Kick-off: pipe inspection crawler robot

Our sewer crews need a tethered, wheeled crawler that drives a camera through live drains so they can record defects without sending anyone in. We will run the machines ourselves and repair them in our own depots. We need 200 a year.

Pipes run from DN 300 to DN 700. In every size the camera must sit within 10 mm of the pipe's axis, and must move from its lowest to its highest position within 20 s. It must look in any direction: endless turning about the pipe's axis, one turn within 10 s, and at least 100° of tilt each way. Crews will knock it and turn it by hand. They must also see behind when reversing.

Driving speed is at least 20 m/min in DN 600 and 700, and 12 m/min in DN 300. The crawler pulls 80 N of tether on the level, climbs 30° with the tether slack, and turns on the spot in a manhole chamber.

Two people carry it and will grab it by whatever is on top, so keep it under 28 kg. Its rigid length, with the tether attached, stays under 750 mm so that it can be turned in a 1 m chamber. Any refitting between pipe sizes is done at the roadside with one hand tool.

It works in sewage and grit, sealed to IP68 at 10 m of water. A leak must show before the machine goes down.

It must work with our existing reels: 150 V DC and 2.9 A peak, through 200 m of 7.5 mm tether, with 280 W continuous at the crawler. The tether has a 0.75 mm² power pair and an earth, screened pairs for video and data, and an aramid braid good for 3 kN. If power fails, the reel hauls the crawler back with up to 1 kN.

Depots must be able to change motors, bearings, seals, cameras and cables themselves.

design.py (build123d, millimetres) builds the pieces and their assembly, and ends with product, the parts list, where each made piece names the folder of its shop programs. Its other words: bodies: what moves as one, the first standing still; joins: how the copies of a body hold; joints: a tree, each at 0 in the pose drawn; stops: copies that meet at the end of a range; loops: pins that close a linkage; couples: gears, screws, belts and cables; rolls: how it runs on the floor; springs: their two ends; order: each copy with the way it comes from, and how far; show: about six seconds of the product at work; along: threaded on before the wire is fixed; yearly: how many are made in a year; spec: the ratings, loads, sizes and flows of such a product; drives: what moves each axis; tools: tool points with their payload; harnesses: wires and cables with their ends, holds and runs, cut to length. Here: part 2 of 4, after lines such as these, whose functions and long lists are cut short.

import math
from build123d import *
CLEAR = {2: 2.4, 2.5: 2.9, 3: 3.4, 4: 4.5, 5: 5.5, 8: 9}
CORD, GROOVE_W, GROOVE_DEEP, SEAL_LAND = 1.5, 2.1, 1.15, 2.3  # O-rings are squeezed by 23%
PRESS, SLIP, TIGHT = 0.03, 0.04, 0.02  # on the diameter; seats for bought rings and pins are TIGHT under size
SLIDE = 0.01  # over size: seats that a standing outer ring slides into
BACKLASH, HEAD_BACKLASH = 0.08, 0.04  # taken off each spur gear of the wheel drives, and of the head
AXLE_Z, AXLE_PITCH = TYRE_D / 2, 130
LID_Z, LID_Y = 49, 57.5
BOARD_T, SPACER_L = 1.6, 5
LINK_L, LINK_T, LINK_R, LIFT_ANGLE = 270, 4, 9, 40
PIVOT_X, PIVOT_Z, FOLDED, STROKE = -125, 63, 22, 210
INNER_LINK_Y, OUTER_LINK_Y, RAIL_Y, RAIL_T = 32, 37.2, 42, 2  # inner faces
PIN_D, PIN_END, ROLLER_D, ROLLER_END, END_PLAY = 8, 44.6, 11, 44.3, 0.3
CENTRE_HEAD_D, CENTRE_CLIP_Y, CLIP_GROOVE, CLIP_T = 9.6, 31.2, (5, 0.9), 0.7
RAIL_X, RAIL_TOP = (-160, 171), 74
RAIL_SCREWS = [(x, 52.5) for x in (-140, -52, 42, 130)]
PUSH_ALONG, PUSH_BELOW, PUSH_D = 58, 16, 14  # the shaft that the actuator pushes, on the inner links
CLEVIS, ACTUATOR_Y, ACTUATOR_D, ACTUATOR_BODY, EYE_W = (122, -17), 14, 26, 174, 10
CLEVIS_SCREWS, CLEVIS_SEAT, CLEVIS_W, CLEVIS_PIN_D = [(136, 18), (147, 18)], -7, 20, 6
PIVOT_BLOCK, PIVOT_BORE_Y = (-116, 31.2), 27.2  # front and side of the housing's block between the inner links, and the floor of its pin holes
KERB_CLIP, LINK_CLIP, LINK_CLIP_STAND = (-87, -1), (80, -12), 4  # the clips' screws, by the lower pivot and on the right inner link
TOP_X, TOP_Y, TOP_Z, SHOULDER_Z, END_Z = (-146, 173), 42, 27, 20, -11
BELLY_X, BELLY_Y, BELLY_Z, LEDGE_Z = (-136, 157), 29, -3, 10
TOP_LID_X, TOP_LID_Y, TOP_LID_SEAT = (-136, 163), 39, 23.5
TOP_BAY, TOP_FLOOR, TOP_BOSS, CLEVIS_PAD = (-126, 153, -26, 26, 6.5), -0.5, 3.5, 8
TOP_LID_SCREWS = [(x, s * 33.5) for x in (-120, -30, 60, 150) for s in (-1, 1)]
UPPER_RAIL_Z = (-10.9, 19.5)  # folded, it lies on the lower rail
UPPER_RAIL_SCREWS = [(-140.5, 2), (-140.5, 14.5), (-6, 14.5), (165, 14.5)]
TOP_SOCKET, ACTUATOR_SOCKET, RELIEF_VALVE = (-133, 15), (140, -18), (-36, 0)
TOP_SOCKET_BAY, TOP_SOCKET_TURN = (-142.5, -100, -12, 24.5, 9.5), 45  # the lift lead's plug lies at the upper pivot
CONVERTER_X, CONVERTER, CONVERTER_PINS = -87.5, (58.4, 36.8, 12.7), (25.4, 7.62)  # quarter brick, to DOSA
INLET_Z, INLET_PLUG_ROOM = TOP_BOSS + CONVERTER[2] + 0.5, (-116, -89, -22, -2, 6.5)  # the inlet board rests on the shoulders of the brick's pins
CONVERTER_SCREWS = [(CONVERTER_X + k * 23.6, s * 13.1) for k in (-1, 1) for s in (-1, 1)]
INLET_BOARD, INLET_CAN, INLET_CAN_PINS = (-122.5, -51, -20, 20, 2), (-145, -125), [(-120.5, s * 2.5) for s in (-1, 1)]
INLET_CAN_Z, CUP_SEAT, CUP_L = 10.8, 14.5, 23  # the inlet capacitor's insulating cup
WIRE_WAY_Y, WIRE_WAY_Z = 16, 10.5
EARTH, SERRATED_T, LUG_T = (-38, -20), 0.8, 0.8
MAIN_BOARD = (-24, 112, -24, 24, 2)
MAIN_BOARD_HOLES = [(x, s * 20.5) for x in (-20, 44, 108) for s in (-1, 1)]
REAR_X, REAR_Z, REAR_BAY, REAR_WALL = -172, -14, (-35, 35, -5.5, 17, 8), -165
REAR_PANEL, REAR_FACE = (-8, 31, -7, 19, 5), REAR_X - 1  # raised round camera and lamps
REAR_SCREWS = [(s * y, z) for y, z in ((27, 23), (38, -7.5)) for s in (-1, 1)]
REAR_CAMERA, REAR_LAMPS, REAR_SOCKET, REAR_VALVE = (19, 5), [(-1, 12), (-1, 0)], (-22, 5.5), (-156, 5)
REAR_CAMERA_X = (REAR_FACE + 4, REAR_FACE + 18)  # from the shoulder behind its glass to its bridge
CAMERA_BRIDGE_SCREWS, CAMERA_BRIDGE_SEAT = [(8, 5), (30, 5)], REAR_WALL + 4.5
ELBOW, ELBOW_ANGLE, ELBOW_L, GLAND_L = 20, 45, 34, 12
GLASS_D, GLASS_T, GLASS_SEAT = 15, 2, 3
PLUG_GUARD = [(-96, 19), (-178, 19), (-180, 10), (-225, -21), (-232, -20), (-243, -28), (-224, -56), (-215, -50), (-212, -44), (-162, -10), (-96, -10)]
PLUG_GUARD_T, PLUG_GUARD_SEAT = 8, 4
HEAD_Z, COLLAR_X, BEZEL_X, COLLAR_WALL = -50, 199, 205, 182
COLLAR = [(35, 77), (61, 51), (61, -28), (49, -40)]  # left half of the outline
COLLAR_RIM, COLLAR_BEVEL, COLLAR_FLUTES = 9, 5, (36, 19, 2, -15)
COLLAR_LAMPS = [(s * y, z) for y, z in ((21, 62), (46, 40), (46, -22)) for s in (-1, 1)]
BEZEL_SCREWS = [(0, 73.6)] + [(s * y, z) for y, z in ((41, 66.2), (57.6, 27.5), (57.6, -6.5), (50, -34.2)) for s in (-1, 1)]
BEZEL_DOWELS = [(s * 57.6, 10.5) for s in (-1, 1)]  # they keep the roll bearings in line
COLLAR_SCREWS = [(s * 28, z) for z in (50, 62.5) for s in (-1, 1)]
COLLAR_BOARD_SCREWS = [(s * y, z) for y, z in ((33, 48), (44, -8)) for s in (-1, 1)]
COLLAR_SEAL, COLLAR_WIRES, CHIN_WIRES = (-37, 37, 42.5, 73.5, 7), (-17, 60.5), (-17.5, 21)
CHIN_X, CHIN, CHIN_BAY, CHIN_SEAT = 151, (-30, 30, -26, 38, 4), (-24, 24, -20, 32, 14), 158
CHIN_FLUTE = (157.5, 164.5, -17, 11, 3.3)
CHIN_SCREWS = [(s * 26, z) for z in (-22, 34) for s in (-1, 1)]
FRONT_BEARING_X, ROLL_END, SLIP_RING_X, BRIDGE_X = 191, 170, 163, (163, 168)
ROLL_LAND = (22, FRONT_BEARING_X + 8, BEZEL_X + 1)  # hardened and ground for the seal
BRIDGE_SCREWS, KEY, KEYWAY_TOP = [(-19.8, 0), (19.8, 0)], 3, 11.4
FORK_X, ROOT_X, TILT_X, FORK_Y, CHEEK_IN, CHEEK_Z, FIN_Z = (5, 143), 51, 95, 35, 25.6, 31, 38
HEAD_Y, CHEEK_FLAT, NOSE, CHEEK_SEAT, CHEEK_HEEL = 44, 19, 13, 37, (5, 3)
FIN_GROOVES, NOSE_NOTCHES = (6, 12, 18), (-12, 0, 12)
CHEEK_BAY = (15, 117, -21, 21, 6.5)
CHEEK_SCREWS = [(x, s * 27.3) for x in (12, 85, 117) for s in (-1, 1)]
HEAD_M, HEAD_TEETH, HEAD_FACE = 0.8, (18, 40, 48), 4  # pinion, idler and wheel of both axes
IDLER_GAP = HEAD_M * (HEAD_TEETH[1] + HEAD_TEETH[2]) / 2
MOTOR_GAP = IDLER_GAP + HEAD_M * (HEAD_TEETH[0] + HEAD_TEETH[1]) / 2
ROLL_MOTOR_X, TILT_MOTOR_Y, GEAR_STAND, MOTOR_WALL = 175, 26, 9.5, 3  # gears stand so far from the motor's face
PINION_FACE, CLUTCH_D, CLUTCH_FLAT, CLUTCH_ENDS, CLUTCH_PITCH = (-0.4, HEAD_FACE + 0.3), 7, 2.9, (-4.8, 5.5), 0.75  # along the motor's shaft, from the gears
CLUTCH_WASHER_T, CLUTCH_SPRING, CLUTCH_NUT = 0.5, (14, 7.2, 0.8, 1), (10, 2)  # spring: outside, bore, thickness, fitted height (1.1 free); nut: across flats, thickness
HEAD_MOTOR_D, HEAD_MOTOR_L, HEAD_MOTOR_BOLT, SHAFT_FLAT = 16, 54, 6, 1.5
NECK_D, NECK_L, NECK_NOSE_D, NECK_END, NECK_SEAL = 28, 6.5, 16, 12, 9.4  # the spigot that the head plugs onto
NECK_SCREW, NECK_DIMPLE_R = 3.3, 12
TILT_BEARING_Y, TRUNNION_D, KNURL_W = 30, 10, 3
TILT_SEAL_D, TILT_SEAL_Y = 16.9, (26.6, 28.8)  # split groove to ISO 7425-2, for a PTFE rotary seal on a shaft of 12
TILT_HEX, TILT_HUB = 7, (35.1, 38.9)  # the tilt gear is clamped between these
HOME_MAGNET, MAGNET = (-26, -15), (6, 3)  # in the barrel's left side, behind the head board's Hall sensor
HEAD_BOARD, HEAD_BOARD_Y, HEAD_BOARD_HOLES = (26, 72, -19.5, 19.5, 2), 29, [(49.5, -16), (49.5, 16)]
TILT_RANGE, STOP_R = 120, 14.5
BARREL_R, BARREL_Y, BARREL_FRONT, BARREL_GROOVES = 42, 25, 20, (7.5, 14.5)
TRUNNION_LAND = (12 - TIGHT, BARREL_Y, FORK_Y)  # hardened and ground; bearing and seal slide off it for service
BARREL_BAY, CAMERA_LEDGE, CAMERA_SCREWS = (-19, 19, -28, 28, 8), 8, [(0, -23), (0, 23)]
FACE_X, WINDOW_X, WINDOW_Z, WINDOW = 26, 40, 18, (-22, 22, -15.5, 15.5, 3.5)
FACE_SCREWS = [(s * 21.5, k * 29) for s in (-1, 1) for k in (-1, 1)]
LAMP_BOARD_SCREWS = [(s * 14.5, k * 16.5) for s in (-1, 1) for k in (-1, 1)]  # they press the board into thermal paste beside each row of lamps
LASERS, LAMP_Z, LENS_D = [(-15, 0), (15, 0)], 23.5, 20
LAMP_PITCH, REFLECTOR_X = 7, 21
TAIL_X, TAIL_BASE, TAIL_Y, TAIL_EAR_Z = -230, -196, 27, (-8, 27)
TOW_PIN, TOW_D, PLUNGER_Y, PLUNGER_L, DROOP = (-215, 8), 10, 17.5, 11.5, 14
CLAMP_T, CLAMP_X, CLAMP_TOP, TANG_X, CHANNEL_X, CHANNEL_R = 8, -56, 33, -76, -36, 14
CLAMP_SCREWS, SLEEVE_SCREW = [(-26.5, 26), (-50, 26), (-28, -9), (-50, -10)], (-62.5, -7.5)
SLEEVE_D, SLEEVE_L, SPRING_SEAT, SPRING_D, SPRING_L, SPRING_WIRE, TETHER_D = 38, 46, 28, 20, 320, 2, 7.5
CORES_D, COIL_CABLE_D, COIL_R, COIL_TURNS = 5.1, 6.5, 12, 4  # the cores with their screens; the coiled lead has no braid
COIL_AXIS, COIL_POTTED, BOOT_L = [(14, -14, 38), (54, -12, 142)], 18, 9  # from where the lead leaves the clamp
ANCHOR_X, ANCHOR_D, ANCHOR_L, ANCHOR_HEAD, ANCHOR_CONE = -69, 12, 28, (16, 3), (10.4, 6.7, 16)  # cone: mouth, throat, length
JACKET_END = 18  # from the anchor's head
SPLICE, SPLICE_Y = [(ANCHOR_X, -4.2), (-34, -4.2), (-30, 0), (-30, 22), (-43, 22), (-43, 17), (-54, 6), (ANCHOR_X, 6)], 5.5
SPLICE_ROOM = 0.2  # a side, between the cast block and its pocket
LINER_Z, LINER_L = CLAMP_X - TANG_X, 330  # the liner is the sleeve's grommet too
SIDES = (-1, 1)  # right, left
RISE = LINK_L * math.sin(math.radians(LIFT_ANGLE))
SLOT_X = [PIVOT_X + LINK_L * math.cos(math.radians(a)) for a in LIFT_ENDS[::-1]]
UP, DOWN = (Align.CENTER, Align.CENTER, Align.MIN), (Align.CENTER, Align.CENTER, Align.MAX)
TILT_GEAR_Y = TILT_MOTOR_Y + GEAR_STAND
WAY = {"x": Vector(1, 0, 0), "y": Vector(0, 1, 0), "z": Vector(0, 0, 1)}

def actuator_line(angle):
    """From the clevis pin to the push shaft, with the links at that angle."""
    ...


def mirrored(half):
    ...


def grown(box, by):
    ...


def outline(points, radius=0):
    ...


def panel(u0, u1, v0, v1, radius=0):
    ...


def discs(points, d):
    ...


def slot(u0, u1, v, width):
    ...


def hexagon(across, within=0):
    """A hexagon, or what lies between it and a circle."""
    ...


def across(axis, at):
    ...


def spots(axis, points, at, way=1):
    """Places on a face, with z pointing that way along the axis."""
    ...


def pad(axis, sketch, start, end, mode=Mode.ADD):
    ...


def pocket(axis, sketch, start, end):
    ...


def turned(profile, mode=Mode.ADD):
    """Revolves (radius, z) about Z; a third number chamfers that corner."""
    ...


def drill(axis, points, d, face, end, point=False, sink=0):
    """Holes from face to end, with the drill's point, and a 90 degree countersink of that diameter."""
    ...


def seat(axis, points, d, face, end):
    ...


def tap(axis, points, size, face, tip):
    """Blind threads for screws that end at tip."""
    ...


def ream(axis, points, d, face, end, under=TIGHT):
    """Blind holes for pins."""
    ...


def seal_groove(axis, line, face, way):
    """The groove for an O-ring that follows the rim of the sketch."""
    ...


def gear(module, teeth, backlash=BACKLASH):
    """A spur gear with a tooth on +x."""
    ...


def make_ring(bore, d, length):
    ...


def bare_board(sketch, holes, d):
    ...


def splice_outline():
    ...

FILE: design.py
def tether_clamp(s):
    """Half of the tether's plug, about the tow pin. The anchor's head pulls on the tang; ahead of it lies the splice, and above that the coiled lead is squeezed by 15%."""
    droop = math.radians(DROOP)
    tongue = [((TAIL_BASE - TOW_PIN[0] - 0.05 + z * math.sin(droop)) / math.cos(droop), z) for z in (-12, 12)]
    with BuildPart() as half:
        pad("y", outline([*tongue, (-21, 12), (-21, CLAMP_TOP), (CLAMP_X, CLAMP_TOP), (CLAMP_X, 12), (TANG_X, 12), (TANG_X, -12), (CLAMP_X, -12),
                          (CLAMP_X, -17), (-30, -17), (-21, -12)], 1.6), 0, s * CLAMP_T)
        pocket("y", splice_outline(), 0, s * SPLICE_Y)
        pocket("y", panel(CHANNEL_X - 4, CHANNEL_X + 4, CHANNEL_R, CLAMP_TOP), 0, s * (COIL_CABLE_D / 2 - 0.5))
        neck, (head, thick) = ANCHOR_D / 2 + 0.05, ANCHOR_HEAD
        pocket("y", panel(TANG_X, ANCHOR_X, -neck, neck), 0, s * neck)
        pocket("y", panel(ANCHOR_X - thick, ANCHOR_X + 0.3, -head / 2 - 1.3, head / 2 + 1.3, 1.55), 0, s * CLAMP_T)
        drill("y", [(0, 0)], TOW_D + 0.1, s * CLAMP_T, 0)
        drill("y", CLAMP_SCREWS, CLEAR[3] if s > 0 else 3, s * CLAMP_T, 0)
        drill("y", [SLEEVE_SCREW], CLEAR[4] if s > 0 else 4, s * CLAMP_T, 0)
        if s > 0:
            drill("y", CLAMP_SCREWS, 6, CLAMP_T, CLAMP_T - 3)
    return half.part


def make_left_tether_clamp():
    return tether_clamp(1)


def make_right_tether_clamp():
    return tether_clamp(-1)


def make_tether_anchor():
    """The tether's jacket ends in the rear bore, bonded. Its aramid braid passes the throat, is splayed in the cone and potted; the cores run on unloaded."""
    (head, thick), (mouth, throat, deep), jacket = ANCHOR_HEAD, ANCHOR_CONE, TETHER_D / 2 + 0.25
    with BuildPart() as anchor:
        turned([(mouth / 2, 0), (head / 2, 0, 0.3), (head / 2, thick), (ANCHOR_D / 2, thick), (ANCHOR_D / 2, ANCHOR_L, 0.8), (jacket, ANCHOR_L, 0.5),
                (jacket, JACKET_END), (throat / 2, JACKET_END), (throat / 2, deep)])
    return anchor.part


def make_anchor_potting():
    """The resin with the braid in it, between the bare cores and the anchor's cone."""
    mouth, throat, deep = ANCHOR_CONE
    with BuildPart() as cone:
        turned([(CORES_D / 2, 0), (mouth / 2, 0), (throat / 2, deep), (CORES_D / 2, deep)])
    return cone.part


def make_splice_potting():
    """It is cast in a silicone mould onto the anchor's head, round the staggered and sleeved joints of the cores and over the end of the coiled lead's jacket."""
    with BuildSketch() as side:
        offset(splice_outline(), -SPLICE_ROOM, mode=Mode.ADD)
    with BuildPart() as block:
        pad("y", side.sketch, SPLICE_ROOM - SPLICE_Y, SPLICE_Y - SPLICE_ROOM)
        extrude(block.faces().sort_by(Axis.X)[0], amount=SPLICE_ROOM)
        with BuildLine(Plane.XZ) as cores:
            FilletPolyline((ANCHOR_X, 0), (CHANNEL_X, 0), (CHANNEL_X, CLAMP_TOP), radius=CHANNEL_R)
        sweep(across("x", ANCHOR_X) * discs([(0, 0)], CORES_D), path=cores.line, mode=Mode.SUBTRACT)
        drill("z", [(CHANNEL_X, 0)], COIL_CABLE_D, CLAMP_TOP, CLAMP_TOP - COIL_POTTED)
    return block.part


def make_tether_sleeve():
    r, tang, grip = SLEEVE_D / 2, LINER_Z + 1, SPRING_D / 2 + 0.1
    with BuildPart() as sleeve:
        turned([(14.5, 0, 1.7), (r, 0, 1), (r, SLEEVE_L, 2), (grip, SLEEVE_L, 1), (grip, SPRING_SEAT),
                (grip - SPRING_WIRE, SPRING_SEAT), (grip - SPRING_WIRE, tang), (14.5, tang)])
        hole = [(SLEEVE_SCREW[1], CLAMP_X - SLEEVE_SCREW[0])]
        drill("y", hole, CLEAR[4], r, 0)
        drill("y", hole, 8, r, 15)
    return sleeve.part


def make_coiled_lead(plug):
    """Heat-set turns that close up as the lift folds. One tail is cast into the splice, the other ends in the plug's gland."""
    low, high = map(Vector, COIL_AXIS)
    length, axis = (high - low).length, Plane(low, x_dir=(high - low).cross(WAY["y"]), z_dir=high - low)
    turns = axis * Edge.make_helix(length / COIL_TURNS, length, COIL_R)
    with BuildPart() as cord:
        with BuildLine() as path:
            tail = Line((0, 0, -COIL_POTTED), (0, 0, BOOT_L))
            Spline(tail @ 1, turns @ 0, tangents=(tail % 1, turns % 0))
            add(turns)
            Spline(turns @ 1, plug.position, tangents=(turns % 1, -plug.z_axis.direction))
            Line(plug.position, (plug * Pos(0, 0, -GLAND_L)).position)
        for edge in path.edges():
            sweep(Plane(edge @ 0, z_dir=edge % 0) * discs([(0, 0)], COIL_CABLE_D), path=edge)
    return cord.part


def make_lead_boot():
    r = COIL_CABLE_D / 2
    with BuildPart() as boot:
        turned([(r, 0), (7, 0), (7, 2), (r + 1, BOOT_L, 0.5), (r, BOOT_L)])
    return boot.part


def make_bend_spring():
    return make_ring(SPRING_D - 2 * SPRING_WIRE, SPRING_D, SPRING_L)


def make_bend_hose():
    return make_ring(ANCHOR_D, SPRING_D - 2 * SPRING_WIRE, LINER_L)


# ---------------------------------------------------------------- lift

def roller_ways(z):
    with BuildSketch() as ways:
        add(discs([(PIVOT_X, z)], ROLLER_D + 0.2))
        add(slot(SLOT_X[0] + 0.1, SLOT_X[1] + 1, z, ROLLER_D + 0.2))  # its rear end stops the raised lift
    return ways.sketch


def make_left_rail():
    (rear, front), outer = RAIL_X, RAIL_Y + RAIL_T
    with BuildPart() as rail:
        with BuildSketch(Plane.YZ.offset(rear)) as angle:
            Polygon((RAIL_Y, LID_Z), (LID_Y, LID_Z), (LID_Y, LID_Z + RAIL_T), (outer, LID_Z + RAIL_T), (outer, RAIL_TOP), (RAIL_Y, RAIL_TOP), align=None)
            fillet(angle.vertices().sort_by_distance((outer, LID_Z + RAIL_T))[0], RAIL_T)
            fillet(angle.vertices().sort_by_distance((RAIL_Y, LID_Z))[0], 2 * RAIL_T)
        extrude(amount=front - rear)
        pocket("y", outline([(rear, RAIL_TOP), (rear, RAIL_TOP - 12), (rear + 17, RAIL_TOP)]), RAIL_Y, outer)
        pocket("y", roller_ways(PIVOT_Z), RAIL_Y, outer)
        drill("z", RAIL_SCREWS, CLEAR[4], LID_Z + RAIL_T, LID_Z)
    return rail.part


def make_right_rail():
    with BuildPart() as rail:
        mirror(make_left_rail(), about=Plane.XZ)
    return rail.part


def make_upper_rail():
    with BuildPart() as rail:
        pad("z", panel(TOP_X[0], TOP_X[1] - 0.5, *UPPER_RAIL_Z, 1.5), 0, RAIL_T)
        pocket("z", roller_ways(0), 0, RAIL_T)
        drill("z", UPPER_RAIL_SCREWS, CLEAR[4], RAIL_T, 0)
    return rail.part


def link(upper, lower, holes, pivot_d, sink=0):
    """A flat link with round ends; upper and lower are the corners of its edges, pivot_d its rear and centre holes."""
    with BuildPart() as bar:
        with BuildSketch():
            with BuildLine():
                FilletPolyline((0, LINK_R), *upper, (LINK_L, LINK_R), radius=LINK_R)
                FilletPolyline((0, -LINK_R), *lower, (LINK_L, -LINK_R), radius=LINK_R)
                CenterArc((0, 0), LINK_R, 90, 180)
                CenterArc((LINK_L, 0), LINK_R, -90, 180)
            make_face()
        extrude(amount=LINK_T, dir=(0, 0, 1))
        drill("z", [(LINK_L, 0), *holes], PIN_D, LINK_T, 0)
        drill("z", [(0, 0)], pivot_d, LINK_T, 0)
        for face in (0, LINK_T):  # the same link serves both sides
            drill("z", [(LINK_L / 2, 0)], pivot_d, face, LINK_T - face, sink=sink)
    return bar.part


def make_outer_link():
    return link([(60, 10), (80, 20), (92, 20), (108, 13), (128, 17), (142, 17), (158, 10)],
                [(70, -10), (86, -4), (104, -6), (128, -17), (142, -17), (160, -11)], [], PIN_D, CENTRE_HEAD_D)


def make_inner_link():
    with BuildPart() as bar:
        add(link([(135, 13)], [(24, -10), (50, -25), (66, -25), (96, -13), (170, -13)], [(PUSH_ALONG, -PUSH_BELOW)], 10))
        drill("z", [LINK_CLIP], 4, LINK_T, 0)  # the lead clip's thread; in the left link it passes the key
    return bar.part


def roller_journal(link_y):
    """From a link's inner face outward: the pressed seat, then the roller's journal."""
    tight, free = (PIN_D + PRESS) / 2, (PIN_D - 1.5 * SLIP) / 2
    return [(tight, link_y), (tight, link_y + LINK_T - 0.3), (free, link_y + LINK_T), (free, PIN_END, 0.3), (0, PIN_END)]


def cross_shaft(link_y):
    half = [(5, link_y), *roller_journal(link_y)]
    with BuildPart() as shaft:
        turned([*half, *[(r, -y, *edge) for r, y, *edge in half[::-1]]])
        for s in SIDES:
            tap("z", [(0, 0)], 5, s * PIN_END, s * (PIN_END - 7))
    return shaft.part


def make_rear_shaft():
    return cross_shaft(OUTER_LINK_Y)


def make_front_shaft():
    return cross_shaft(INNER_LINK_Y)


def make_front_stub():
    y = OUTER_LINK_Y
    with BuildPart() as pin:
        turned([(0, y - 2), (5.5, y - 2, 0.4), (5.5, y), *roller_journal(y)])
        drill("z", [(0, 0)], 5, PIN_END, y - 2)
    return pin.part


def make_rear_stub():
    """It takes the actuator's thrust in double shear: its tip sits in the housing, the link turns on it, and the screw clamps its collar to the rail."""
    r, spigot, tip, end = (PIN_D - SLIP / 2) / 2, ROLLER_D / 2 + 0.05, PIVOT_BORE_Y + 0.3, RAIL_Y + RAIL_T - 0.3
    with BuildPart() as pin:
        turned([(0, tip), (r, tip, 0.3), (r, OUTER_LINK_Y), (7.5, OUTER_LINK_Y), (7.5, RAIL_Y), (spigot, RAIL_Y), (spigot, end, 0.3), (0, end)])
        tap("z", [(0, 0)], 5, end, RAIL_Y + RAIL_T - 7)
    return pin.part


def roller(link_y):
    y0, y1 = link_y + LINK_T, RAIL_Y - END_PLAY
    with BuildPart() as ring:
        turned([(PIN_D / 2, y0), (7.5, y0), (7.5, y1), (ROLLER_D / 2, y1), (ROLLER_D / 2, ROLLER_END, 0.3), (PIN_D / 2, ROLLER_END)])
    return ring.part


def make_short_roller():
    return roller(OUTER_LINK_Y)


def make_long_roller():
    return roller(INNER_LINK_Y)


def clipped_pin(d, length, head):
    """A pin whose shank starts at the groove for its E-clip."""
    r, (groove, wide) = (d - SLIP) / 2, CLIP_GROOVE
    with BuildPart() as pin:
        turned([(0, -wide - 1.5), (r, -wide - 1.5, 0.4), (r, -wide), (groove / 2, -wide), (groove / 2, 0), (r, 0), (r, length), *head])
    return pin.part


def make_centre_pin():
    flush = OUTER_LINK_Y + LINK_T - CENTRE_CLIP_Y
    return clipped_pin(PIN_D, flush - (CENTRE_HEAD_D - PIN_D + SLIP) / 2, [(CENTRE_HEAD_D / 2 - 0.1, flush - 0.1), (CENTRE_HEAD_D / 2 - 0.1, flush + 0.1), (0, flush + 0.1)])


def make_clevis_pin():
    """Hardened to about 50 HRC: the crawler hangs on it when it is carried by its top."""
    grip = CLEVIS_W + END_PLAY
    return clipped_pin(CLEVIS_PIN_D, grip, [(4.5, grip), (4.5, grip + 2, 0.4), (0, grip + 2)])


def make_push_shaft():
    tight, end = (PIN_D + PRESS) / 2, INNER_LINK_Y + LINK_T
    half = [(PUSH_D / 2, INNER_LINK_Y, 0.3), (tight, INNER_LINK_Y), (tight, end, 0.3), (0, end)]
    with BuildPart() as shaft:
        turned([*half, *[(r, -y, *edge) for r, y, *edge in half[::-1]]])
    return shaft.part


def make_long_spacer():
    return make_ring(PUSH_D + 0.5, PUSH_D + 3, INNER_LINK_Y + ACTUATOR_Y - EYE_W / 2 - 0.2)


def make_short_spacer():
    return make_ring(PUSH_D + 0.5, PUSH_D + 3, INNER_LINK_Y - ACTUATOR_Y - EYE_W / 2 - 0.2)


def make_lift_actuator():
    """Motor, gearhead and screw in one sealed tube, along z from the clevis pin."""
    r = ACTUATOR_D / 2
    with BuildPart() as case:
        turned([(0, 13), (r - 1, 13, 2), (r - 1, 112), (r, 114), (r, ACTUATOR_BODY, 2), (0, ACTUATOR_BODY)])
        pad("y", panel(-7, 7, -7, 20, 6), -EYE_W / 2, EYE_W / 2)
        drill("y", [(0, 0)], CLEVIS_PIN_D + 0.06, -EYE_W, EYE_W)
        drill("z", [(0, 0)], 12.1, ACTUATOR_BODY, 100)
    return case.part


def make_lift_rod():
    with BuildPart() as rod:
        turned([(0, -88), (6, -88), (6, -12, 1), (4.5, -12), (4.5, -8), (0, -8)])
        pad("y", discs([(0, 0)], PUSH_D + 8), -EYE_W / 2, EYE_W / 2)
        drill("y", [(0, 0)], PUSH_D + 0.06, -EYE_W, EYE_W)
    return rod.part


def make_clevis():
    (x, z), front, (right, left) = CLEVIS, BELLY_X[1], [ACTUATOR_Y + s * CLEVIS_W / 2 for s in SIDES]
    with BuildPart() as clevis:  # it lies between the housing's front wall and a rib, which take push and pull
        pad("y", outline([(x - 7, BELLY_Z), (x - 7, z - 3), (x - 3, z - 7), (x + 3, z - 7), (x + 7, z - 3), (x + 7, END_Z), (front, END_Z), (front, BELLY_Z)]), right, left)
        pocket("z", panel(x - 12, x + 8.5, ACTUATOR_Y - EYE_W / 2 - END_PLAY, ACTUATOR_Y + EYE_W / 2 + END_PLAY, 3.3), z - 7, z + 8.5)
        pocket("z", panel(x - 7, x + 7, ACTUATOR_Y - EYE_W / 2 - END_PLAY, ACTUATOR_Y + EYE_W / 2 + END_PLAY), z - 7, END_Z)
        seat("y", [CLEVIS], CLEVIS_PIN_D, left, right)
        drill("z", CLEVIS_SCREWS, CLEAR[4], END_Z, BELLY_Z)
        drill("z", CLEVIS_SCREWS, 8, END_Z, CLEVIS_SEAT)
    return clevis.part


# ---------------------------------------------------------------- upper housing

def top_section(low):
    return outline(mirrored([(TOP_Y - 2, low), (TOP_Y, low + 2), (TOP_Y, SHOULDER_Z), (TOP_Y - TOP_Z + SHOULDER_Z, TOP_Z)]))


def on_housing(points):
    return [(y, z + HEAD_Z) for y, z in points]


def make_upper_housing():
    rear, front = TOP_X
    with BuildPart() as housing:
        pad("x", top_section(END_Z), rear, front)
        pocket("z", panel(*TOP_LID_X, -TOP_Y, TOP_Y), SHOULDER_Z, TOP_Z)
        pocket("z", panel(PIVOT_BLOCK[0], BELLY_X[1], -TOP_Y, TOP_Y), END_Z, BELLY_Z)
        pad("z", panel(CLEVIS[0] - 12, CLEVIS[0] - 7.1, ACTUATOR_Y - CLEVIS_W / 2, BELLY_Y), CLEVIS_SEAT, BELLY_Z)  # rib behind the clevis
        pocket("z", panel(*TOP_SOCKET_BAY), END_Z, BELLY_Z)
        for s in SIDES:  # the links fold in under these ledges
            pocket("z", panel(PIVOT_BLOCK[0], BELLY_X[1], s * BELLY_Y, s * (TOP_Y + 5), 3.3), BELLY_Z, LEDGE_Z)
            pocket("z", panel(BELLY_X[0], PIVOT_BLOCK[0] + 10, s * PIVOT_BLOCK[1], s * (TOP_Y + 5), 3.3), END_Z, LEDGE_Z)
            ream("y", [(PIVOT_X, 0)], PIN_D, s * PIVOT_BLOCK[1], s * PIVOT_BORE_Y, under=0)
            tap("y", UPPER_RAIL_SCREWS, 4, s * TOP_Y, s * (TOP_Y - 6))
        start, end, right, left, corner = TOP_BAY
        posts = sorted({x for x, _ in MAIN_BOARD_HOLES})
        pocket("z", panel(*TOP_BAY), CLEVIS_PAD, SHOULDER_Z)
        for room in ((start, CLEVIS_SCREWS[0][0] - 6, EARTH[1] + 5, left), (start, EARTH[0] - 5, right, 9), (EARTH[0] + 5, end, right, 9)):
            pocket("z", panel(*room, corner), TOP_BOSS, CLEVIS_PAD)  # pads stay for the clevis screws and the earth screw
        pocket("z", panel(MAIN_BOARD[0], end, -9, 9, corner), TOP_FLOOR, TOP_BOSS)  # the roll motor lies here
        pocket("z", panel(MAIN_BOARD[0] - 6, MAIN_BOARD[1] + 8, -17, 17, corner), TOP_FLOOR, TOP_BOSS)
        for a, b in zip(posts, posts[1:]):  # the board rests on the ribs between these
            pocket("z", panel(a + 3.5, b - 3.5, right, left, corner), TOP_FLOOR, TOP_BOSS)
        tap("z", MAIN_BOARD_HOLES, 2.5, TOP_BOSS, TOP_BOSS + BOARD_T - 5)
        tap("z", CONVERTER_SCREWS, 3, TOP_BOSS, TOP_BOSS + CONVERTER[2] - 16)
        tap("z", [EARTH], 4, CLEVIS_PAD, CLEVIS_PAD + SERRATED_T + LUG_T - 8)
        tap("z", TOP_LID_SCREWS, 3, SHOULDER_Z, TOP_LID_SEAT - 8)
        tap("z", CLEVIS_SCREWS, 4, BELLY_Z, BELLY_Z + 6)
        drill("z", [ACTUATOR_SOCKET], 10, BELLY_Z, TOP_BOSS)
        drill("z", [TOP_SOCKET], 10, BELLY_Z, WIRE_WAY_Z)  # it opens into the left wire way
        drill("x", on_housing([(0, MOTOR_GAP)]), HEAD_MOTOR_D + 1, front, TOP_BAY[1] - 7)
        drill("x", on_housing([COLLAR_WIRES]), 13, front, TOP_BAY[1] - 7)
        tap("x", on_housing(COLLAR_SCREWS), 4, front, COLLAR_WALL - 16)
        drill("x", [(k * WIRE_WAY_Y, WIRE_WAY_Z) for k in SIDES], 13, rear, TOP_BAY[0] + 7)  # wire ways, and the inlet capacitor between them
        drill("x", [(0, INLET_CAN_Z)], CUP_SEAT, rear, TOP_BAY[0] + 7)
        tap("x", REAR_SCREWS, 3, rear, REAR_WALL + 25)
    return housing.part


def make_top_lid():
    with BuildPart() as lid:
        pad("z", panel(TOP_LID_X[0] + 0.2, TOP_LID_X[1] - 0.2, -TOP_LID_Y, TOP_LID_Y), SHOULDER_Z, TOP_Z)
        chamfer(lid.edges().filter_by(Axis.X).group_by(Axis.Z)[-1], 5)
        pocket("z", panel(*TOP_BAY), SHOULDER_Z, TOP_Z - 2.5)
        pocket("z", panel(*INLET_PLUG_ROOM), SHOULDER_Z, TOP_Z - 1.5)
        pad("z", discs([RELIEF_VALVE], 16), SHOULDER_Z + 1, TOP_Z)
        drill("z", [RELIEF_VALVE], 8, TOP_Z, SHOULDER_Z)
        seal_groove("z", panel(*grown(TOP_BAY, SEAL_LAND)), SHOULDER_Z, 1)
        drill("z", TOP_LID_SCREWS, CLEAR[3], TOP_Z, SHOULDER_Z)
        drill("z", TOP_LID_SCREWS, 6.5, TOP_Z, TOP_LID_SEAT)
    return lid.part


def converter_pins():
    """Place and diameter of plus, enable and minus of the input, then of plus, sense, trim, sense and minus of the output.

    DOSA, seen from the pins' side with the input on the left: both plus pins lie at the bottom, here toward -y."""
    x, y = CONVERTER_PINS
    return [((CONVERTER_X - x, k * y), 1) for k in (-1, 0, 1)] + [((CONVERTER_X + x, k * y / 2), 1.5 if abs(k) == 2 else 1) for k in (-2, -1, 0, 1, 2)]


def make_converter():
    """It lies on its baseplate, and the housing takes its heat."""
    high = CONVERTER[2]
    with BuildPart() as brick:
        with Locations((CONVERTER_X, 0)):
            Box(*CONVERTER, align=UP)
        for place, d in converter_pins():
            pad("z", discs([place], d), high, high + 4.5)
            pad("z", discs([place], d + 0.8), high, INLET_Z - TOP_BOSS)
        drill("z", CONVERTER_SCREWS, 3.2, high, 0)
    return brick.part


def inlet_blank():
    return bare_board(panel(*INLET_BOARD), CONVERTER_SCREWS, 6.5)


def make_inlet_board():
    with BuildPart() as board:
        add(inlet_blank())
        for place, d in converter_pins():
            drill("z", [place], d + 0.2, BOARD_T, 0)
        drill("z", INLET_CAN_PINS, 0.8, BOARD_T, 0)
    return board.part


def make_capacitor_cup():
    """Basic insulation between the can and the housing: 0.7 solid, and 2.7 of creepage round its mouth. The can vents through its floor."""
    r = CUP_SEAT / 2 - 0.05
    with BuildPart() as cup:
        turned([(4, 0), (r, 0), (r, CUP_L, 0.2), (6.5, CUP_L, 0.2), (6.5, INLET_CAN[0] - TOP_X[0]), (4, INLET_CAN[0] - TOP_X[0])])
    return cup.part


def make_earth_lug():
    with BuildPart() as lug:  # DIN 46234; the wire leaves toward -x
        pad("z", discs([(0, 0)], 8), 0, LUG_T)
        pad("z", panel(-8, 0, -1.5, 1.5), 0, LUG_T)
        pad("x", discs([(0, 1.6)], 3.4), -12, -7)
        drill("z", [(0, 0)], 4.3, LUG_T, 0)
    return lug.part


def make_inlet_capacitor():
    """It lies in a cup in the housing's rear wall, with its leads bent up into the inlet board."""
    with BuildPart() as can:
        pad("x", discs([(0, INLET_CAN_Z)], 12.8), *INLET_CAN)
        for x, y in INLET_CAN_PINS:
            with BuildLine() as wire:
                FilletPolyline((INLET_CAN[1], y, INLET_CAN_Z), (x, y, INLET_CAN_Z), (x, y, INLET_Z + BOARD_T + 1), radius=1.5)
            sweep(across("x", INLET_CAN[1]) * discs([(y, INLET_CAN_Z)], 0.6), path=wire.line)
    return can.part


def make_main_board():
    return bare_board(panel(*MAIN_BOARD), MAIN_BOARD_HOLES, 2.7)


def glass_seat(points, face, way):
    drill("x", points, GLASS_D + 0.1, face, face + way * GLASS_SEAT, sink=GLASS_D + 3.5)


def make_rear_block():
    front = TOP_X[0]
    with BuildPart() as block:
        pad("x", top_section(REAR_Z), REAR_X, front)
        pocket("y", outline([(REAR_X, TOP_Z), (REAR_X, TOP_Z - 7.5), (REAR_X + 7.5, TOP_Z)]), -TOP_Y, TOP_Y)
        pocket("x", panel(*REAR_BAY), REAR_WALL, front)
        seal_groove("x", panel(*grown(REAR_BAY, SEAL_LAND)), front, -1)
        pad("x", panel(*REAR_PANEL), REAR_FACE, REAR_X)
        glass_seat([REAR_CAMERA], REAR_FACE, 1)
        drill("x", [REAR_CAMERA], 10, REAR_X, REAR_WALL)
        drill("x", [REAR_CAMERA], 12.1, REAR_WALL, REAR_CAMERA_X[0])
        tap("x", CAMERA_BRIDGE_SCREWS, 2.5, REAR_WALL, CAMERA_BRIDGE_SEAT - 8)
        drill("x", REAR_LAMPS, 8.1, REAR_FACE, REAR_WALL, sink=10.5)
        drill("x", [REAR_SOCKET], 16, REAR_X, REAR_WALL)
        drill("x", REAR_SCREWS, CLEAR[3], REAR_X, front)
        drill("x", REAR_SCREWS, 6.2, REAR_X, REAR_WALL + SERRATED_T)  # serrated washers bond the block to the earthed housing; lacquer seals them
        drill("y", [REAR_VALVE], 8, TOP_Y, REAR_BAY[1] - 2)
    return block.part

def make_camera_bridge():
    """It presses the rear camera onto its shoulder; its feet stand 0.2 clear of the wall, so that the screws always grip."""
    (y, z), back = REAR_CAMERA, REAR_CAMERA_X[1]
    foot, top = REAR_WALL + 0.2, back + 2.5
    with BuildPart() as bridge:
        pad("x", panel(y - 14, y + 14, z - 6, z + 6, 2), foot, CAMERA_BRIDGE_SEAT)
        pad("x", panel(y - 8.3, y + 8.3, z - 6, z + 6), CAMERA_BRIDGE_SEAT, top)
        pocket("x", panel(y - 6.3, y + 6.3, z - 7, z + 7), foot, back)
        drill("x", [REAR_CAMERA], 7, top, back)  # for the camera's leads
        drill("x", CAMERA_BRIDGE_SCREWS, CLEAR[2.5], CAMERA_BRIDGE_SEAT, foot)
    return bridge.part


def make_plug_guard():
    """An arm beside the tether's plug, on the rear screws of the right rail."""
    with BuildPart() as guard:
        pad("y", outline(PLUG_GUARD, 3), -PLUG_GUARD_T, 0)
        drill("y", [(PIVOT_X, 0)], 17, 0, -5)  # covers the pivot's screw
        drill("y", UPPER_RAIL_SCREWS[:2], CLEAR[4], -PLUG_GUARD_T, 0)
        drill("y", UPPER_RAIL_SCREWS[:2], 8, -PLUG_GUARD_T, -PLUG_GUARD_SEAT)
    return guard.part


def make_tether_socket():
    with BuildPart() as socket:
        turned([(0, -9), (8, -9, 0.5), (8, 0), (10.9, 0), (10.9, 4), (8, 4), (8, 12), (0, 12)])
        pocket("z", hexagon(19, 24), 0, 4)
    return socket.part


def make_angle_plug():
    """Along z from the socket's seat; the body leans toward +y and carries its dust cap on a strap."""
    leg = Plane((0, 0, ELBOW), x_dir=(1, 0, 0), z_dir=Vector(0, 0, 1).rotate(Axis.X, -ELBOW_ANGLE))
    with BuildPart() as plug:
        turned([(8, 4), (11.5, 4, 1), (11.5, 15, 1), (9.5, 15), (9.5, ELBOW), (0, ELBOW), (0, 12), (8, 12)])
        with Locations(leg):
            Sphere(10.3)
            Cylinder(10, ELBOW_L - GLAND_L, align=UP)
            with Locations((0, 0, ELBOW_L - GLAND_L)):
                Cone(8.5, 6, GLAND_L, align=UP)
                Cylinder(COIL_CABLE_D / 2, GLAND_L, align=UP, mode=Mode.SUBTRACT)
            with Locations((0, -13, 12)):
                Cylinder(13, 8, rotation=(90, 0, 0))
        with BuildLine(Plane.YZ) as strap:
            ThreePointArc((-10.5, 7), (-20, 17), (-16.5, 31))
        sweep(Plane(strap.line @ 0, x_dir=(1, 0, 0), z_dir=strap.line % 0) * panel(-3, 3, -0.6, 0.6), path=strap.line)
        drill("z", [(0, 0)], 16, 4, 12)
    return plug.part


# ---------------------------------------------------------------- lamp collar and roll drive

def collar_bay(grow=0):
    with BuildSketch() as bay:
        offset(outline(mirrored(COLLAR)), grow - COLLAR_RIM, kind=Kind.INTERSECTION, mode=Mode.ADD)
        fillet(bay.vertices(), 6.5 + grow)
    return bay.sketch


def head_motor_bolts(centre):
    return [(centre[0] + s * HEAD_MOTOR_BOLT, centre[1]) for s in SIDES]


def make_collar():
    back, axis, motor, idler = TOP_X[1], [(0, 0)], (0, MOTOR_GAP), [(0, IDLER_GAP)]
    boss = ROLL_MOTOR_X + GEAR_STAND - 0.5
    with BuildPart() as collar:
        pad("x", outline(mirrored(COLLAR), 4), back, COLLAR_X)
        pocket("x", discs([(s * (COLLAR[1][0] + 5), z) for z in COLLAR_FLUTES for s in SIDES], 13), COLLAR_X - 15, COLLAR_X)
        for s in SIDES:
            side = s * COLLAR[1][0]
            pocket("z", outline([(back, side), (back + COLLAR_BEVEL, side), (back, side - s * COLLAR_BEVEL)]), COLLAR[-1][1], COLLAR[0][1])
        pocket("x", collar_bay(), COLLAR_WALL, COLLAR_X)
        seal_groove("x", collar_bay(2), COLLAR_X, -1)
        seal_groove("x", panel(*COLLAR_SEAL), back, 1)
        seat("x", axis, 32 - TIGHT, back, back + 7)  # bearing 6804
        drill("x", axis, 29, back, COLLAR_WALL)
        drill("x", [motor], HEAD_MOTOR_D + 1, back, ROLL_MOTOR_X)
        drill("x", [motor], 7, back, COLLAR_WALL)
        drill("x", [motor], 18, COLLAR_WALL, ROLL_MOTOR_X + MOTOR_WALL)
        drill("x", head_motor_bolts(motor), CLEAR[2], back, COLLAR_WALL)
        pad("x", discs(idler, 10), COLLAR_WALL, boss)
        ream("x", idler, 4, boss, boss - 6)
        drill("x", [COLLAR_WIRES], 13, COLLAR_WALL, back, sink=14)
        drill("x", [CHIN_WIRES], 8, COLLAR_WALL, back, sink=10)
        drill("x", COLLAR_SCREWS, CLEAR[4], back, COLLAR_WALL)
        tap("x", BEZEL_SCREWS, 2.5, COLLAR_X, COLLAR_X - 4.5)
        ream("x", BEZEL_DOWELS, 3, COLLAR_X, COLLAR_X - 3.5)
        tap("x", CHIN_SCREWS, 3, back, CHIN_SEAT + 20)
        tap("x", BRIDGE_SCREWS, 2.5, back, back + 4.5)
    return collar.part


def make_collar_bezel():
    axis = [(0, 0)]
    with BuildPart() as bezel:
        pad("x", outline(mirrored(COLLAR), 4), COLLAR_X, BEZEL_X)
        chamfer(bezel.edges().group_by(Axis.X)[-1], 2)
        pad("x", discs(axis, 40), FRONT_BEARING_X - 1.5, COLLAR_X)
        seat("x", axis, 35, BEZEL_X, FRONT_BEARING_X + 7)  # shaft seal 22 x 35 x 7
        seat("x", axis, 32 - TIGHT, FRONT_BEARING_X + 7, FRONT_BEARING_X)  # bearing 6804
        drill("x", axis, 29, BEZEL_X, FRONT_BEARING_X - 1.5)
        glass_seat(COLLAR_LAMPS, BEZEL_X, -1)
        drill("x", COLLAR_LAMPS, 10, BEZEL_X, COLLAR_X)
        drill("x", BEZEL_SCREWS, CLEAR[2.5], BEZEL_X, COLLAR_X)
        drill("x", BEZEL_SCREWS, 5, BEZEL_X, BEZEL_X - 2.5)
        ream("x", BEZEL_DOWELS, 3, COLLAR_X, COLLAR_X + 2.8, under=0)
        tap("x", COLLAR_BOARD_SCREWS, 2, COLLAR_X, COLLAR_X - BOARD_T + 5)
    return bezel.part


def make_collar_lamp_board():
    """An arch behind the six lamps, round the front roll bearing's boss."""
    half = [(30, 66.5), (50.5, 46), (50.5, -23.5), (45, -29), (36, -29), (25, -18), (25, 16), (16, 25)]
    return bare_board(outline(mirrored(half), 3), COLLAR_BOARD_SCREWS, 2.2)


def make_chin_cap():
    face = TOP_X[1]
    with BuildPart() as cap:
        pad("x", panel(*CHIN), CHIN_X, face)
        pocket("x", panel(*CHIN_BAY), CHIN_X + 2.5, face)
        seal_groove("x", panel(*grown(CHIN_BAY, SEAL_LAND)), face, -1)
        drill("x", CHIN_SCREWS, CLEAR[3], CHIN_X, face)
        drill("x", CHIN_SCREWS, 6, CHIN_X, CHIN_SEAT)
        for s in SIDES:
            pocket("y", panel(*CHIN_FLUTE), s * CHIN[1], s * (CHIN[1] - 2.5))
    return cap.part


def make_slip_ring_bridge():
    with BuildPart() as bridge:
        pad("x", panel(-23.3, 23.3, -9, 9, 4), BRIDGE_X[0], TOP_X[1])
        pocket("x", panel(-15, 15, -9, 9), BRIDGE_X[1], TOP_X[1])
        drill("x", [(0, 0)], 12.6, *BRIDGE_X)
        drill("x", BRIDGE_SCREWS, CLEAR[2.5], BRIDGE_X[0], TOP_X[1])
        drill("x", BRIDGE_SCREWS, 5, BRIDGE_X[0], TOP_X[1] - 3.5)
    return bridge.part


def make_slip_ring():
    with BuildPart() as capsule:
        turned([(0, 0), (6.25, 0, 0.4), (6.25, 17, 0.4), (2.55, 17), (2.55, 8), (0, 8)])
    return capsule.part


def make_slip_ring_rotor():
    with BuildPart() as rotor:
        turned([(0, 8), (2.5, 8), (2.5, 17.5), (4.47, 17.5), (4.47, 23, 0.4), (0, 23)])
    return rotor.part


def make_roll_shaft():
    back, face, land = TOP_X[1], BEZEL_X + FORK_X[0], FRONT_BEARING_X + 7
    middle = (back + 7 + FRONT_BEARING_X) / 2
    (d, start, end), spigot, nose = ROLL_LAND, (NECK_D - SLIP) / 2, (NECK_NOSE_D - SLIP) / 2
    groove = [(r, face + NECK_SEAL + k * GROOVE_W / 2) for k in SIDES for r in (NECK_NOSE_D / 2 - GROOVE_DEEP, nose)[::k]]
    with BuildPart() as shaft:
        turned([(6.75, ROLL_END), (10, ROLL_END, 0.5), (10, back - 1.3), (9.5, back - 1.3), (9.5, back), (10, back), (10, land), (10.6, land), (d / 2, start),
                (d / 2, end), (21, end, 0.4), (21, face), (spigot, face), (spigot, face + NECK_L, 0.4), (nose, face + NECK_L), *groove,
                (nose, face + NECK_END, 0.4), (4.5, face + NECK_END, 1), (4.5, SLIP_RING_X + 18), (6.75, SLIP_RING_X + 18)])
        for s in SIDES:  # the head's two set screws seat in these
            drill("y", [(0, face + NECK_SCREW)], 4.1, s * NECK_D / 2, s * NECK_DIMPLE_R, point=True)
        with BuildSketch(Plane.XZ.offset(-10)):
            with Locations((0, middle)):
                SlotOverall(10, KEY, rotation=90)
        extrude(amount=1.8, mode=Mode.SUBTRACT)  # key DIN 6885 3 x 3
    return shaft.part


def make_roll_wheel():
    start, hub = ROLL_MOTOR_X + GEAR_STAND, (TOP_X[1] + 7, FRONT_BEARING_X)
    with BuildPart() as wheel:
        pad("z", gear(HEAD_M, HEAD_TEETH[2], HEAD_BACKLASH), start, start + HEAD_FACE)
        pad("z", discs([(0, 0)], 26), *hub)
        seat("z", [(0, 0)], 20.02, *hub[::-1])
        pocket("z", panel(0, KEYWAY_TOP, -KEY / 2, KEY / 2), *hub)
    return wheel.part


def make_tilt_wheel():
    """The hexagon clocks the stop pin; a screw clamps the hub to the trunnion's shoulder, so that it has no play."""
    foot, top = (y - TILT_GEAR_Y for y in TILT_HUB)
    with BuildPart() as wheel:
        pad("z", gear(HEAD_M, HEAD_TEETH[2], HEAD_BACKLASH), 0, HEAD_FACE)
        pad("z", discs([(0, 0)], 14.5), foot, 0)
        drill("z", [(0, 0)], 11, HEAD_FACE, top)
        pocket("z", hexagon(TILT_HEX), foot, top)
        seat("z", [(-STOP_R, 0)], 3 - TIGHT, HEAD_FACE, 0)
    return wheel.part


def make_head_idler():
    with BuildPart() as wheel:
        pad("z", gear(HEAD_M, HEAD_TEETH[1], HEAD_BACKLASH), 0, HEAD_FACE)
        pad("z", discs([(0, 0)], 10), -0.4, 0)
        drill("z", [(0, 0)], 5, HEAD_FACE, -0.4)
    return wheel.part


def make_head_idler_pin():
    tight, top = 2, HEAD_FACE + 0.2
    with BuildPart() as pin:
        turned([(0, -6), (tight, -6, 0.3), (tight, -0.5), (2.46, -0.5), (2.46, top), (3.8, top), (3.8, top + 1.2, 0.3), (0, top + 1.2)])
    return pin.part


def d_section():
    with BuildSketch() as section:
        Circle(2)
        with Locations((SHAFT_FLAT + 2, 0)):
            Rectangle(4, 4, mode=Mode.SUBTRACT)
    return section.sketch


def make_head_pinion():
    """It is free on the clutch hub, and driven by friction on both faces."""
    with BuildPart() as pinion:
        pad("z", gear(HEAD_M, HEAD_TEETH[0], HEAD_BACKLASH), *PINION_FACE)
        drill("z", [(0, 0)], CLUTCH_D + 0.03, *PINION_FACE)
    return pinion.part


def make_clutch_hub():
    """Nut and disc spring press the pinion against its flange with about 370 N. It is set on the bench to slip at 0.55 N m, and the nut is locked."""
    (tip, top), r = CLUTCH_ENDS, CLUTCH_D / 2
    with BuildPart() as hub:
        turned([(0, tip), (r, tip, 0.5), (r, PINION_FACE[1]), (6, PINION_FACE[1]), (6, top), (0, top)])
        pocket("z", panel(CLUTCH_FLAT, r, -r, r), tip, 0)  # keys the washer
        pocket("z", d_section(), tip, top)
    return hub.part


def make_clutch_washer():
    with BuildPart() as washer:
        with BuildSketch():
            Circle(CLUTCH_SPRING[0] / 2)
            add(discs([(0, 0)], CLUTCH_D + 0.15) & panel(-CLUTCH_D, CLUTCH_FLAT + 0.08, -CLUTCH_D, CLUTCH_D), mode=Mode.SUBTRACT)
        extrude(amount=CLUTCH_WASHER_T)
    return washer.part


def make_head_motor():
    r = HEAD_MOTOR_D / 2
    with BuildPart() as motor:
        turned([(0, 1.5), (3.48, 1.5, 0.3), (3.48, 0), (r, 0, 0.3), (r, -26), (r - 0.3, -26), (r - 0.3, -HEAD_MOTOR_L, 0.5), (0, -HEAD_MOTOR_L)])
        drill("z", head_motor_bolts((0, 0)), 2, 0, -4)
        drill("z", [(0, 0)], 4.06, 1.5, -6)
    return motor.part


def make_head_motor_shaft():
    with BuildPart() as shaft:
        pad("z", discs([(0, 0)], 4), -6, GEAR_STAND + CLUTCH_ENDS[0])
        pad("z", d_section(), GEAR_STAND + CLUTCH_ENDS[0], 14)
    return shaft.part


# ---------------------------------------------------------------- camera head

def cheek_outline():
    rear, nose = FORK_X
    half = [(rear, CHEEK_Z), (nose - NOSE, CHEEK_Z), (nose, CHEEK_Z - NOSE)]
    return outline(half + [(x, -z) for x, z in half[::-1]])


def make_fork():
    (rear, nose), axis, motor, rise = FORK_X, [(TILT_X, 0)], (TILT_X - MOTOR_GAP, 0), FIN_Z - CHEEK_Z
    with BuildPart() as fork:
        pad("y", cheek_outline(), -FORK_Y, FORK_Y)
        pocket("z", panel(ROOT_X, nose + 10, -CHEEK_IN, CHEEK_IN, 6.5), -CHEEK_Z, CHEEK_Z)
        for s in SIDES:  # cooling fins above and below the root
            pad("x", outline(mirrored([(28, s * CHEEK_Z), (28 - rise, s * FIN_Z)])), rear, ROOT_X)
            pocket("y", outline([(ROOT_X, s * CHEEK_Z), (ROOT_X, s * FIN_Z), (ROOT_X - rise, s * FIN_Z)]), -FORK_Y, FORK_Y)
            for y in (k * y for y in FIN_GROOVES for k in SIDES):
                pocket("z", panel(rear, ROOT_X, y - 1.7, y + 1.7), s * CHEEK_Z, s * FIN_Z)
        for s in SIDES:
            seal_groove("y", panel(*grown(CHEEK_BAY, SEAL_LAND)), s * FORK_Y, -s)
            seat("y", axis, 21 + SLIDE, s * FORK_Y, s * TILT_SEAL_Y[1])  # bearing 6801, on the seal's retainer
            seat("y", axis, TILT_SEAL_D, s * TILT_SEAL_Y[1], s * TILT_SEAL_Y[0])
            drill("y", axis, 12.3, s * TILT_SEAL_Y[0], s * CHEEK_IN)
            tap("y", CHEEK_SCREWS, 2.5, s * FORK_Y, s * (CHEEK_SEAT - 8))
        pocket("y", panel(rear + NECK_END, ROOT_X - 4, *CHEEK_BAY[2:4], 8.5), -TILT_MOTOR_Y, FORK_Y)  # room for the tilt motor
        pocket("y", panel(CHEEK_BAY[0], TILT_X - 13, *CHEEK_BAY[2:4], 8.5), HEAD_BOARD_Y, FORK_Y)
        tap("y", HEAD_BOARD_HOLES, 2.5, HEAD_BOARD_Y, HEAD_BOARD_Y + BOARD_T - 5)
        drill("y", [motor], 18, -FORK_Y, -TILT_MOTOR_Y - MOTOR_WALL)
        drill("y", [motor], 7, -FORK_Y, -TILT_MOTOR_Y)
        drill("y", head_motor_bolts(motor), CLEAR[2], -FORK_Y, -TILT_MOTOR_Y)
        ream("y", [(TILT_X - IDLER_GAP, 0)], 4, -FORK_Y, 5.7 - FORK_Y)  # blind: the cheek is a pressure wall
        with BuildSketch(Plane.XZ.offset(FORK_Y)):  # the tilt gear's stop pin runs here, inside the seal
            with BuildLine(mode=Mode.PRIVATE):
                sweep_of_pin = CenterArc(axis[0], STOP_R, 180 - TILT_RANGE, 2 * TILT_RANGE)
            SlotArc(sweep_of_pin, 3.6)
        extrude(amount=-2.5, mode=Mode.SUBTRACT)
        seat("x", [(0, 0)], NECK_D, rear, rear + NECK_L + 0.3)
        drill("x", [(0, 0)], NECK_NOSE_D, rear + NECK_L + 0.3, rear + NECK_END, sink=NECK_NOSE_D + 1.6)
        for s in SIDES:  # set screws, outside the neck's seal
            drill("z", [(rear + NECK_SCREW, 0)], 4, s * FIN_Z, 0)
            drill("z", [(rear + NECK_SCREW, 0)], CLEAR[4], s * FIN_Z, s * (NECK_DIMPLE_R + 12))
    return fork.part


def make_seal_retainer():
    """It closes the tilt seal's groove, and bears on the bearing's outer ring only."""
    low, high = TILT_SEAL_Y[1], TILT_BEARING_Y
    with BuildPart() as ring:
        turned([(6.15, low), (10.45, low), (10.45, high), (9, high), (9, high - 0.3), (6.15, high - 0.3)])
    return ring.part


def make_cheek_cover():
    rear, nose = FORK_X
    with BuildPart() as cover:
        pad("z", cheek_outline(), FORK_Y, HEAD_Y)
        for s in SIDES:
            pocket("x", outline([(s * CHEEK_FLAT, HEAD_Y), (s * CHEEK_Z, HEAD_Y), (s * CHEEK_Z, CHEEK_SEAT)]), rear, nose)
        pocket("y", outline([(nose - 16, HEAD_Y), (nose, HEAD_Y), (nose, CHEEK_SEAT)]), -CHEEK_Z, CHEEK_Z)
        pocket("y", outline([(rear, HEAD_Y), (rear + CHEEK_HEEL[0], HEAD_Y), (rear, HEAD_Y - CHEEK_HEEL[1])]), -CHEEK_Z, CHEEK_Z)
        for z in NOSE_NOTCHES:
            pocket("z", slot(nose - 12, nose, z, 3.4), CHEEK_SEAT + 1, HEAD_Y)
        pocket("z", panel(*CHEEK_BAY), FORK_Y, FORK_Y + 5.3)
        pocket("z", panel(*CHEEK_BAY[:2], -15, 15, CHEEK_BAY[4]), FORK_Y, HEAD_Y - 2)
        drill("z", CHEEK_SCREWS, CLEAR[2.5], HEAD_Y, FORK_Y)
        drill("z", CHEEK_SCREWS, 5, HEAD_Y, CHEEK_SEAT)
    return cover.part


def make_head_board():
    return bare_board(panel(*HEAD_BOARD), HEAD_BOARD_HOLES, 2.7)


def trunnion_from(outer_end):
    """Pressed into the barrel with sealant and knurled beside its shoulder; then one land for the seal and bearing 6801."""
    tight, bore = (TRUNNION_D + PRESS) / 2, outer_end[-1][0]
    turned([(bore, BARREL_BAY[1]), (tight, BARREL_BAY[1], 0.4), (tight, BARREL_Y), (TRUNNION_LAND[0] / 2, BARREL_Y), *outer_end])


def make_drive_trunnion():
    shoulder, tip = TILT_HUB[0], TILT_HUB[1] - 0.3
    with BuildPart() as trunnion:
        trunnion_from([(TRUNNION_LAND[0] / 2, shoulder, 0.3), (3.9, shoulder), (3.9, tip, 0.3), (0, tip)])
        pocket("z", hexagon(TILT_HEX - SLIP, 10), shoulder, tip)
        tap("z", [(0, 0)], 5, tip, TILT_HUB[1] - 8)
    return trunnion.part


def make_wire_trunnion():
    r, y = TRUNNION_LAND[0] / 2, FORK_Y
    with BuildPart() as trunnion:
        trunnion_from([(r, y), (5.75, y), (5.75, y + 1.1), (r, y + 1.1), (r, y + 2, 0.3), (3.5, y + 2, 1)])
    return trunnion.part


def make_barrel():
    with BuildPart() as barrel:
        with BuildSketch() as section:
            Rectangle(BARREL_R, 2 * BARREL_Y, align=(Align.MAX, Align.CENTER))
            chamfer(section.vertices().group_by(Axis.X)[0], 4)
            with Locations(*[(-BARREL_R, s * y) for y in BARREL_GROOVES for s in SIDES]):
                Rectangle(6, 3, mode=Mode.SUBTRACT)
        revolve(axis=Axis.Y)
        split(bisect_by=Plane.YZ.offset(BARREL_FRONT), keep=Keep.BOTTOM)
        pocket("x", panel(*BARREL_BAY), CAMERA_LEDGE, BARREL_FRONT)
        pocket("x", panel(*BARREL_BAY[:2], -19, 19, BARREL_BAY[4]), -30, CAMERA_LEDGE)
        seal_groove("x", panel(*grown(BARREL_BAY, SEAL_LAND)), BARREL_FRONT, -1)
        tap("x", FACE_SCREWS, 2.5, BARREL_FRONT, BARREL_FRONT - 4.5)
        tap("x", CAMERA_SCREWS, 2.5, CAMERA_LEDGE, CAMERA_LEDGE - 6)
        for s in SIDES:
            seat("y", [(0, 0)], TRUNNION_D, s * BARREL_Y, s * BARREL_BAY[1])
        drill("y", [HOME_MAGNET], MAGNET[0] + 0.1, BARREL_Y, BARREL_Y - MAGNET[1] - 0.5)  # epoxy covers the magnet
    return barrel.part


def make_camera_bezel():
    with BuildPart() as bezel:
        pad("y", discs([(0, 0)], 2 * BARREL_R), -BARREL_Y, BARREL_Y)
        pad("x", panel(-BARREL_Y, BARREL_Y, -33, 33, 4), BARREL_FRONT, FACE_X, Mode.INTERSECT)
        pad("x", panel(-BARREL_Y, BARREL_Y, -WINDOW_Z, WINDOW_Z, 2), FACE_X, WINDOW_X)
        pocket("x", panel(*WINDOW), WINDOW_X - GLASS_T, WINDOW_X)
        drill("x", [(0, 0)], LENS_D + 1, WINDOW_X, BARREL_FRONT)
        drill("x", LASERS, 5.2, WINDOW_X, BARREL_FRONT)
        for s in SIDES:
            for width, floor in ((LAMP_PITCH - 1, BARREL_FRONT), (LAMP_PITCH, REFLECTOR_X)):  # the reflectors stand on the step
                pocket("x", slot(-1.5 * LAMP_PITCH, 1.5 * LAMP_PITCH, s * LAMP_Z, width), floor, FACE_X)
        drill("x", FACE_SCREWS, CLEAR[2.5], FACE_X, BARREL_FRONT)
        drill("x", FACE_SCREWS, 5, FACE_X, FACE_X - 2.5)
        tap("x", LAMP_BOARD_SCREWS, 2, BARREL_FRONT, BARREL_FRONT - BOARD_T + 5)
    return bezel.part


def make_lamp_reflector():
    """A polished cone round the LED's dome, which gathers its light into about 65 degrees."""
    r, high = LAMP_PITCH / 2 - 0.05, FACE_X - REFLECTOR_X - 0.1
    with BuildPart() as cone:
        turned([(1.8, 0), (r, 0), (r, high), (r - 0.25, high), (1.8, 0.2)])
    return cone.part


def make_window():
    with BuildPart() as glass:
        pad("z", panel(*grown(WINDOW, -0.1)), 0, GLASS_T)
    return glass.part


def make_lamp_cover():
    with BuildPart() as cover:
        with BuildSketch():
            Circle(BARREL_R)
            with Locations((FACE_X, WINDOW_Z)):
                Rectangle(20, 13.5, align=Align.MIN, mode=Mode.INTERSECT)
        extrude(amount=17.5, both=True)
    return cover.part


def make_head_lamp_board():
    with BuildSketch() as sketch:
        add(panel(*grown(BARREL_BAY, -0.5)))
        Circle(LENS_D / 2 + 0.5, mode=Mode.SUBTRACT)
    return bare_board(sketch.sketch, LAMP_BOARD_SCREWS, 2.2)


def make_zoom_camera():
    with BuildPart() as camera:
        pad("x", panel(-13, 13, -14, 14, 2), -29, CAMERA_LEDGE + 2)
        pad("x", panel(-4, 4, -26.5, 26.5, 2), CAMERA_LEDGE, CAMERA_LEDGE + 2)
        pad("x", discs([(0, 0)], LENS_D), CAMERA_LEDGE, WINDOW_X - 3)
        drill("x", [(0, 0)], 10, WINDOW_X - 3, WINDOW_X - 7, sink=17)
        drill("x", CAMERA_SCREWS, CLEAR[2.5], CAMERA_LEDGE + 2, CAMERA_LEDGE)
    return camera.part


# ---------------------------------------------------------------- places

def facing(frame, axis, points, at, way=1, turn=0):
    return [frame * place * Rot(0, 0, turn) for place in spots(axis, points, at, way)]


def both(frame, points, y=0, turn=0):
    """Places on the right side, then on the left, facing outward."""
    return [place for s in SIDES for place in facing(frame, "y", points, s * y, s, turn)]


def plates(frame, inner, thick):
    """Flat pieces drawn in (x, z), right and left."""
    return [frame * Pos(0, y, 0) * Rot(90, 0, 0) for y in (-inner, inner + thick)]


def actuator_frame(origin):
    return Plane(origin, x_dir=Vector(0, 1, 0).cross(actuator_line(LIFT_ANGLE)), z_dir=actuator_line(LIFT_ANGLE)).location


CENTRE, OVER = [(0, 0)], Rot(180, 0, 0)
HULL = Pos(0, 0, AXLE_Z)
TOP = HULL * Pos(0, 0, PIVOT_Z + RISE)
OUTER = HULL * Pos(PIVOT_X, 0, PIVOT_Z) * Rot(0, -LIFT_ANGLE, 0)
INNER = TOP * Pos(PIVOT_X, 0, 0) * Rot(0, LIFT_ANGLE, 0)
PUSH = INNER * Pos(PUSH_ALONG, 0, -PUSH_BELOW)
ACTUATOR = actuator_frame((TOP * Pos(CLEVIS[0], ACTUATOR_Y, CLEVIS[1])).position)
ROD = actuator_frame((PUSH * Pos(0, ACTUATOR_Y, 0)).position)
NECK = TOP * Pos(0, 0, HEAD_Z)
ROLL = facing(NECK, "x", CENTRE, 0)[0]
HEAD = NECK * Pos(BEZEL_X, 0, 0)
BARREL = HEAD * Pos(TILT_X, 0, 0)
TETHER = HULL * Pos(TOW_PIN[0], 0, TOW_PIN[1]) * Rot(0, -DROOP, 0)
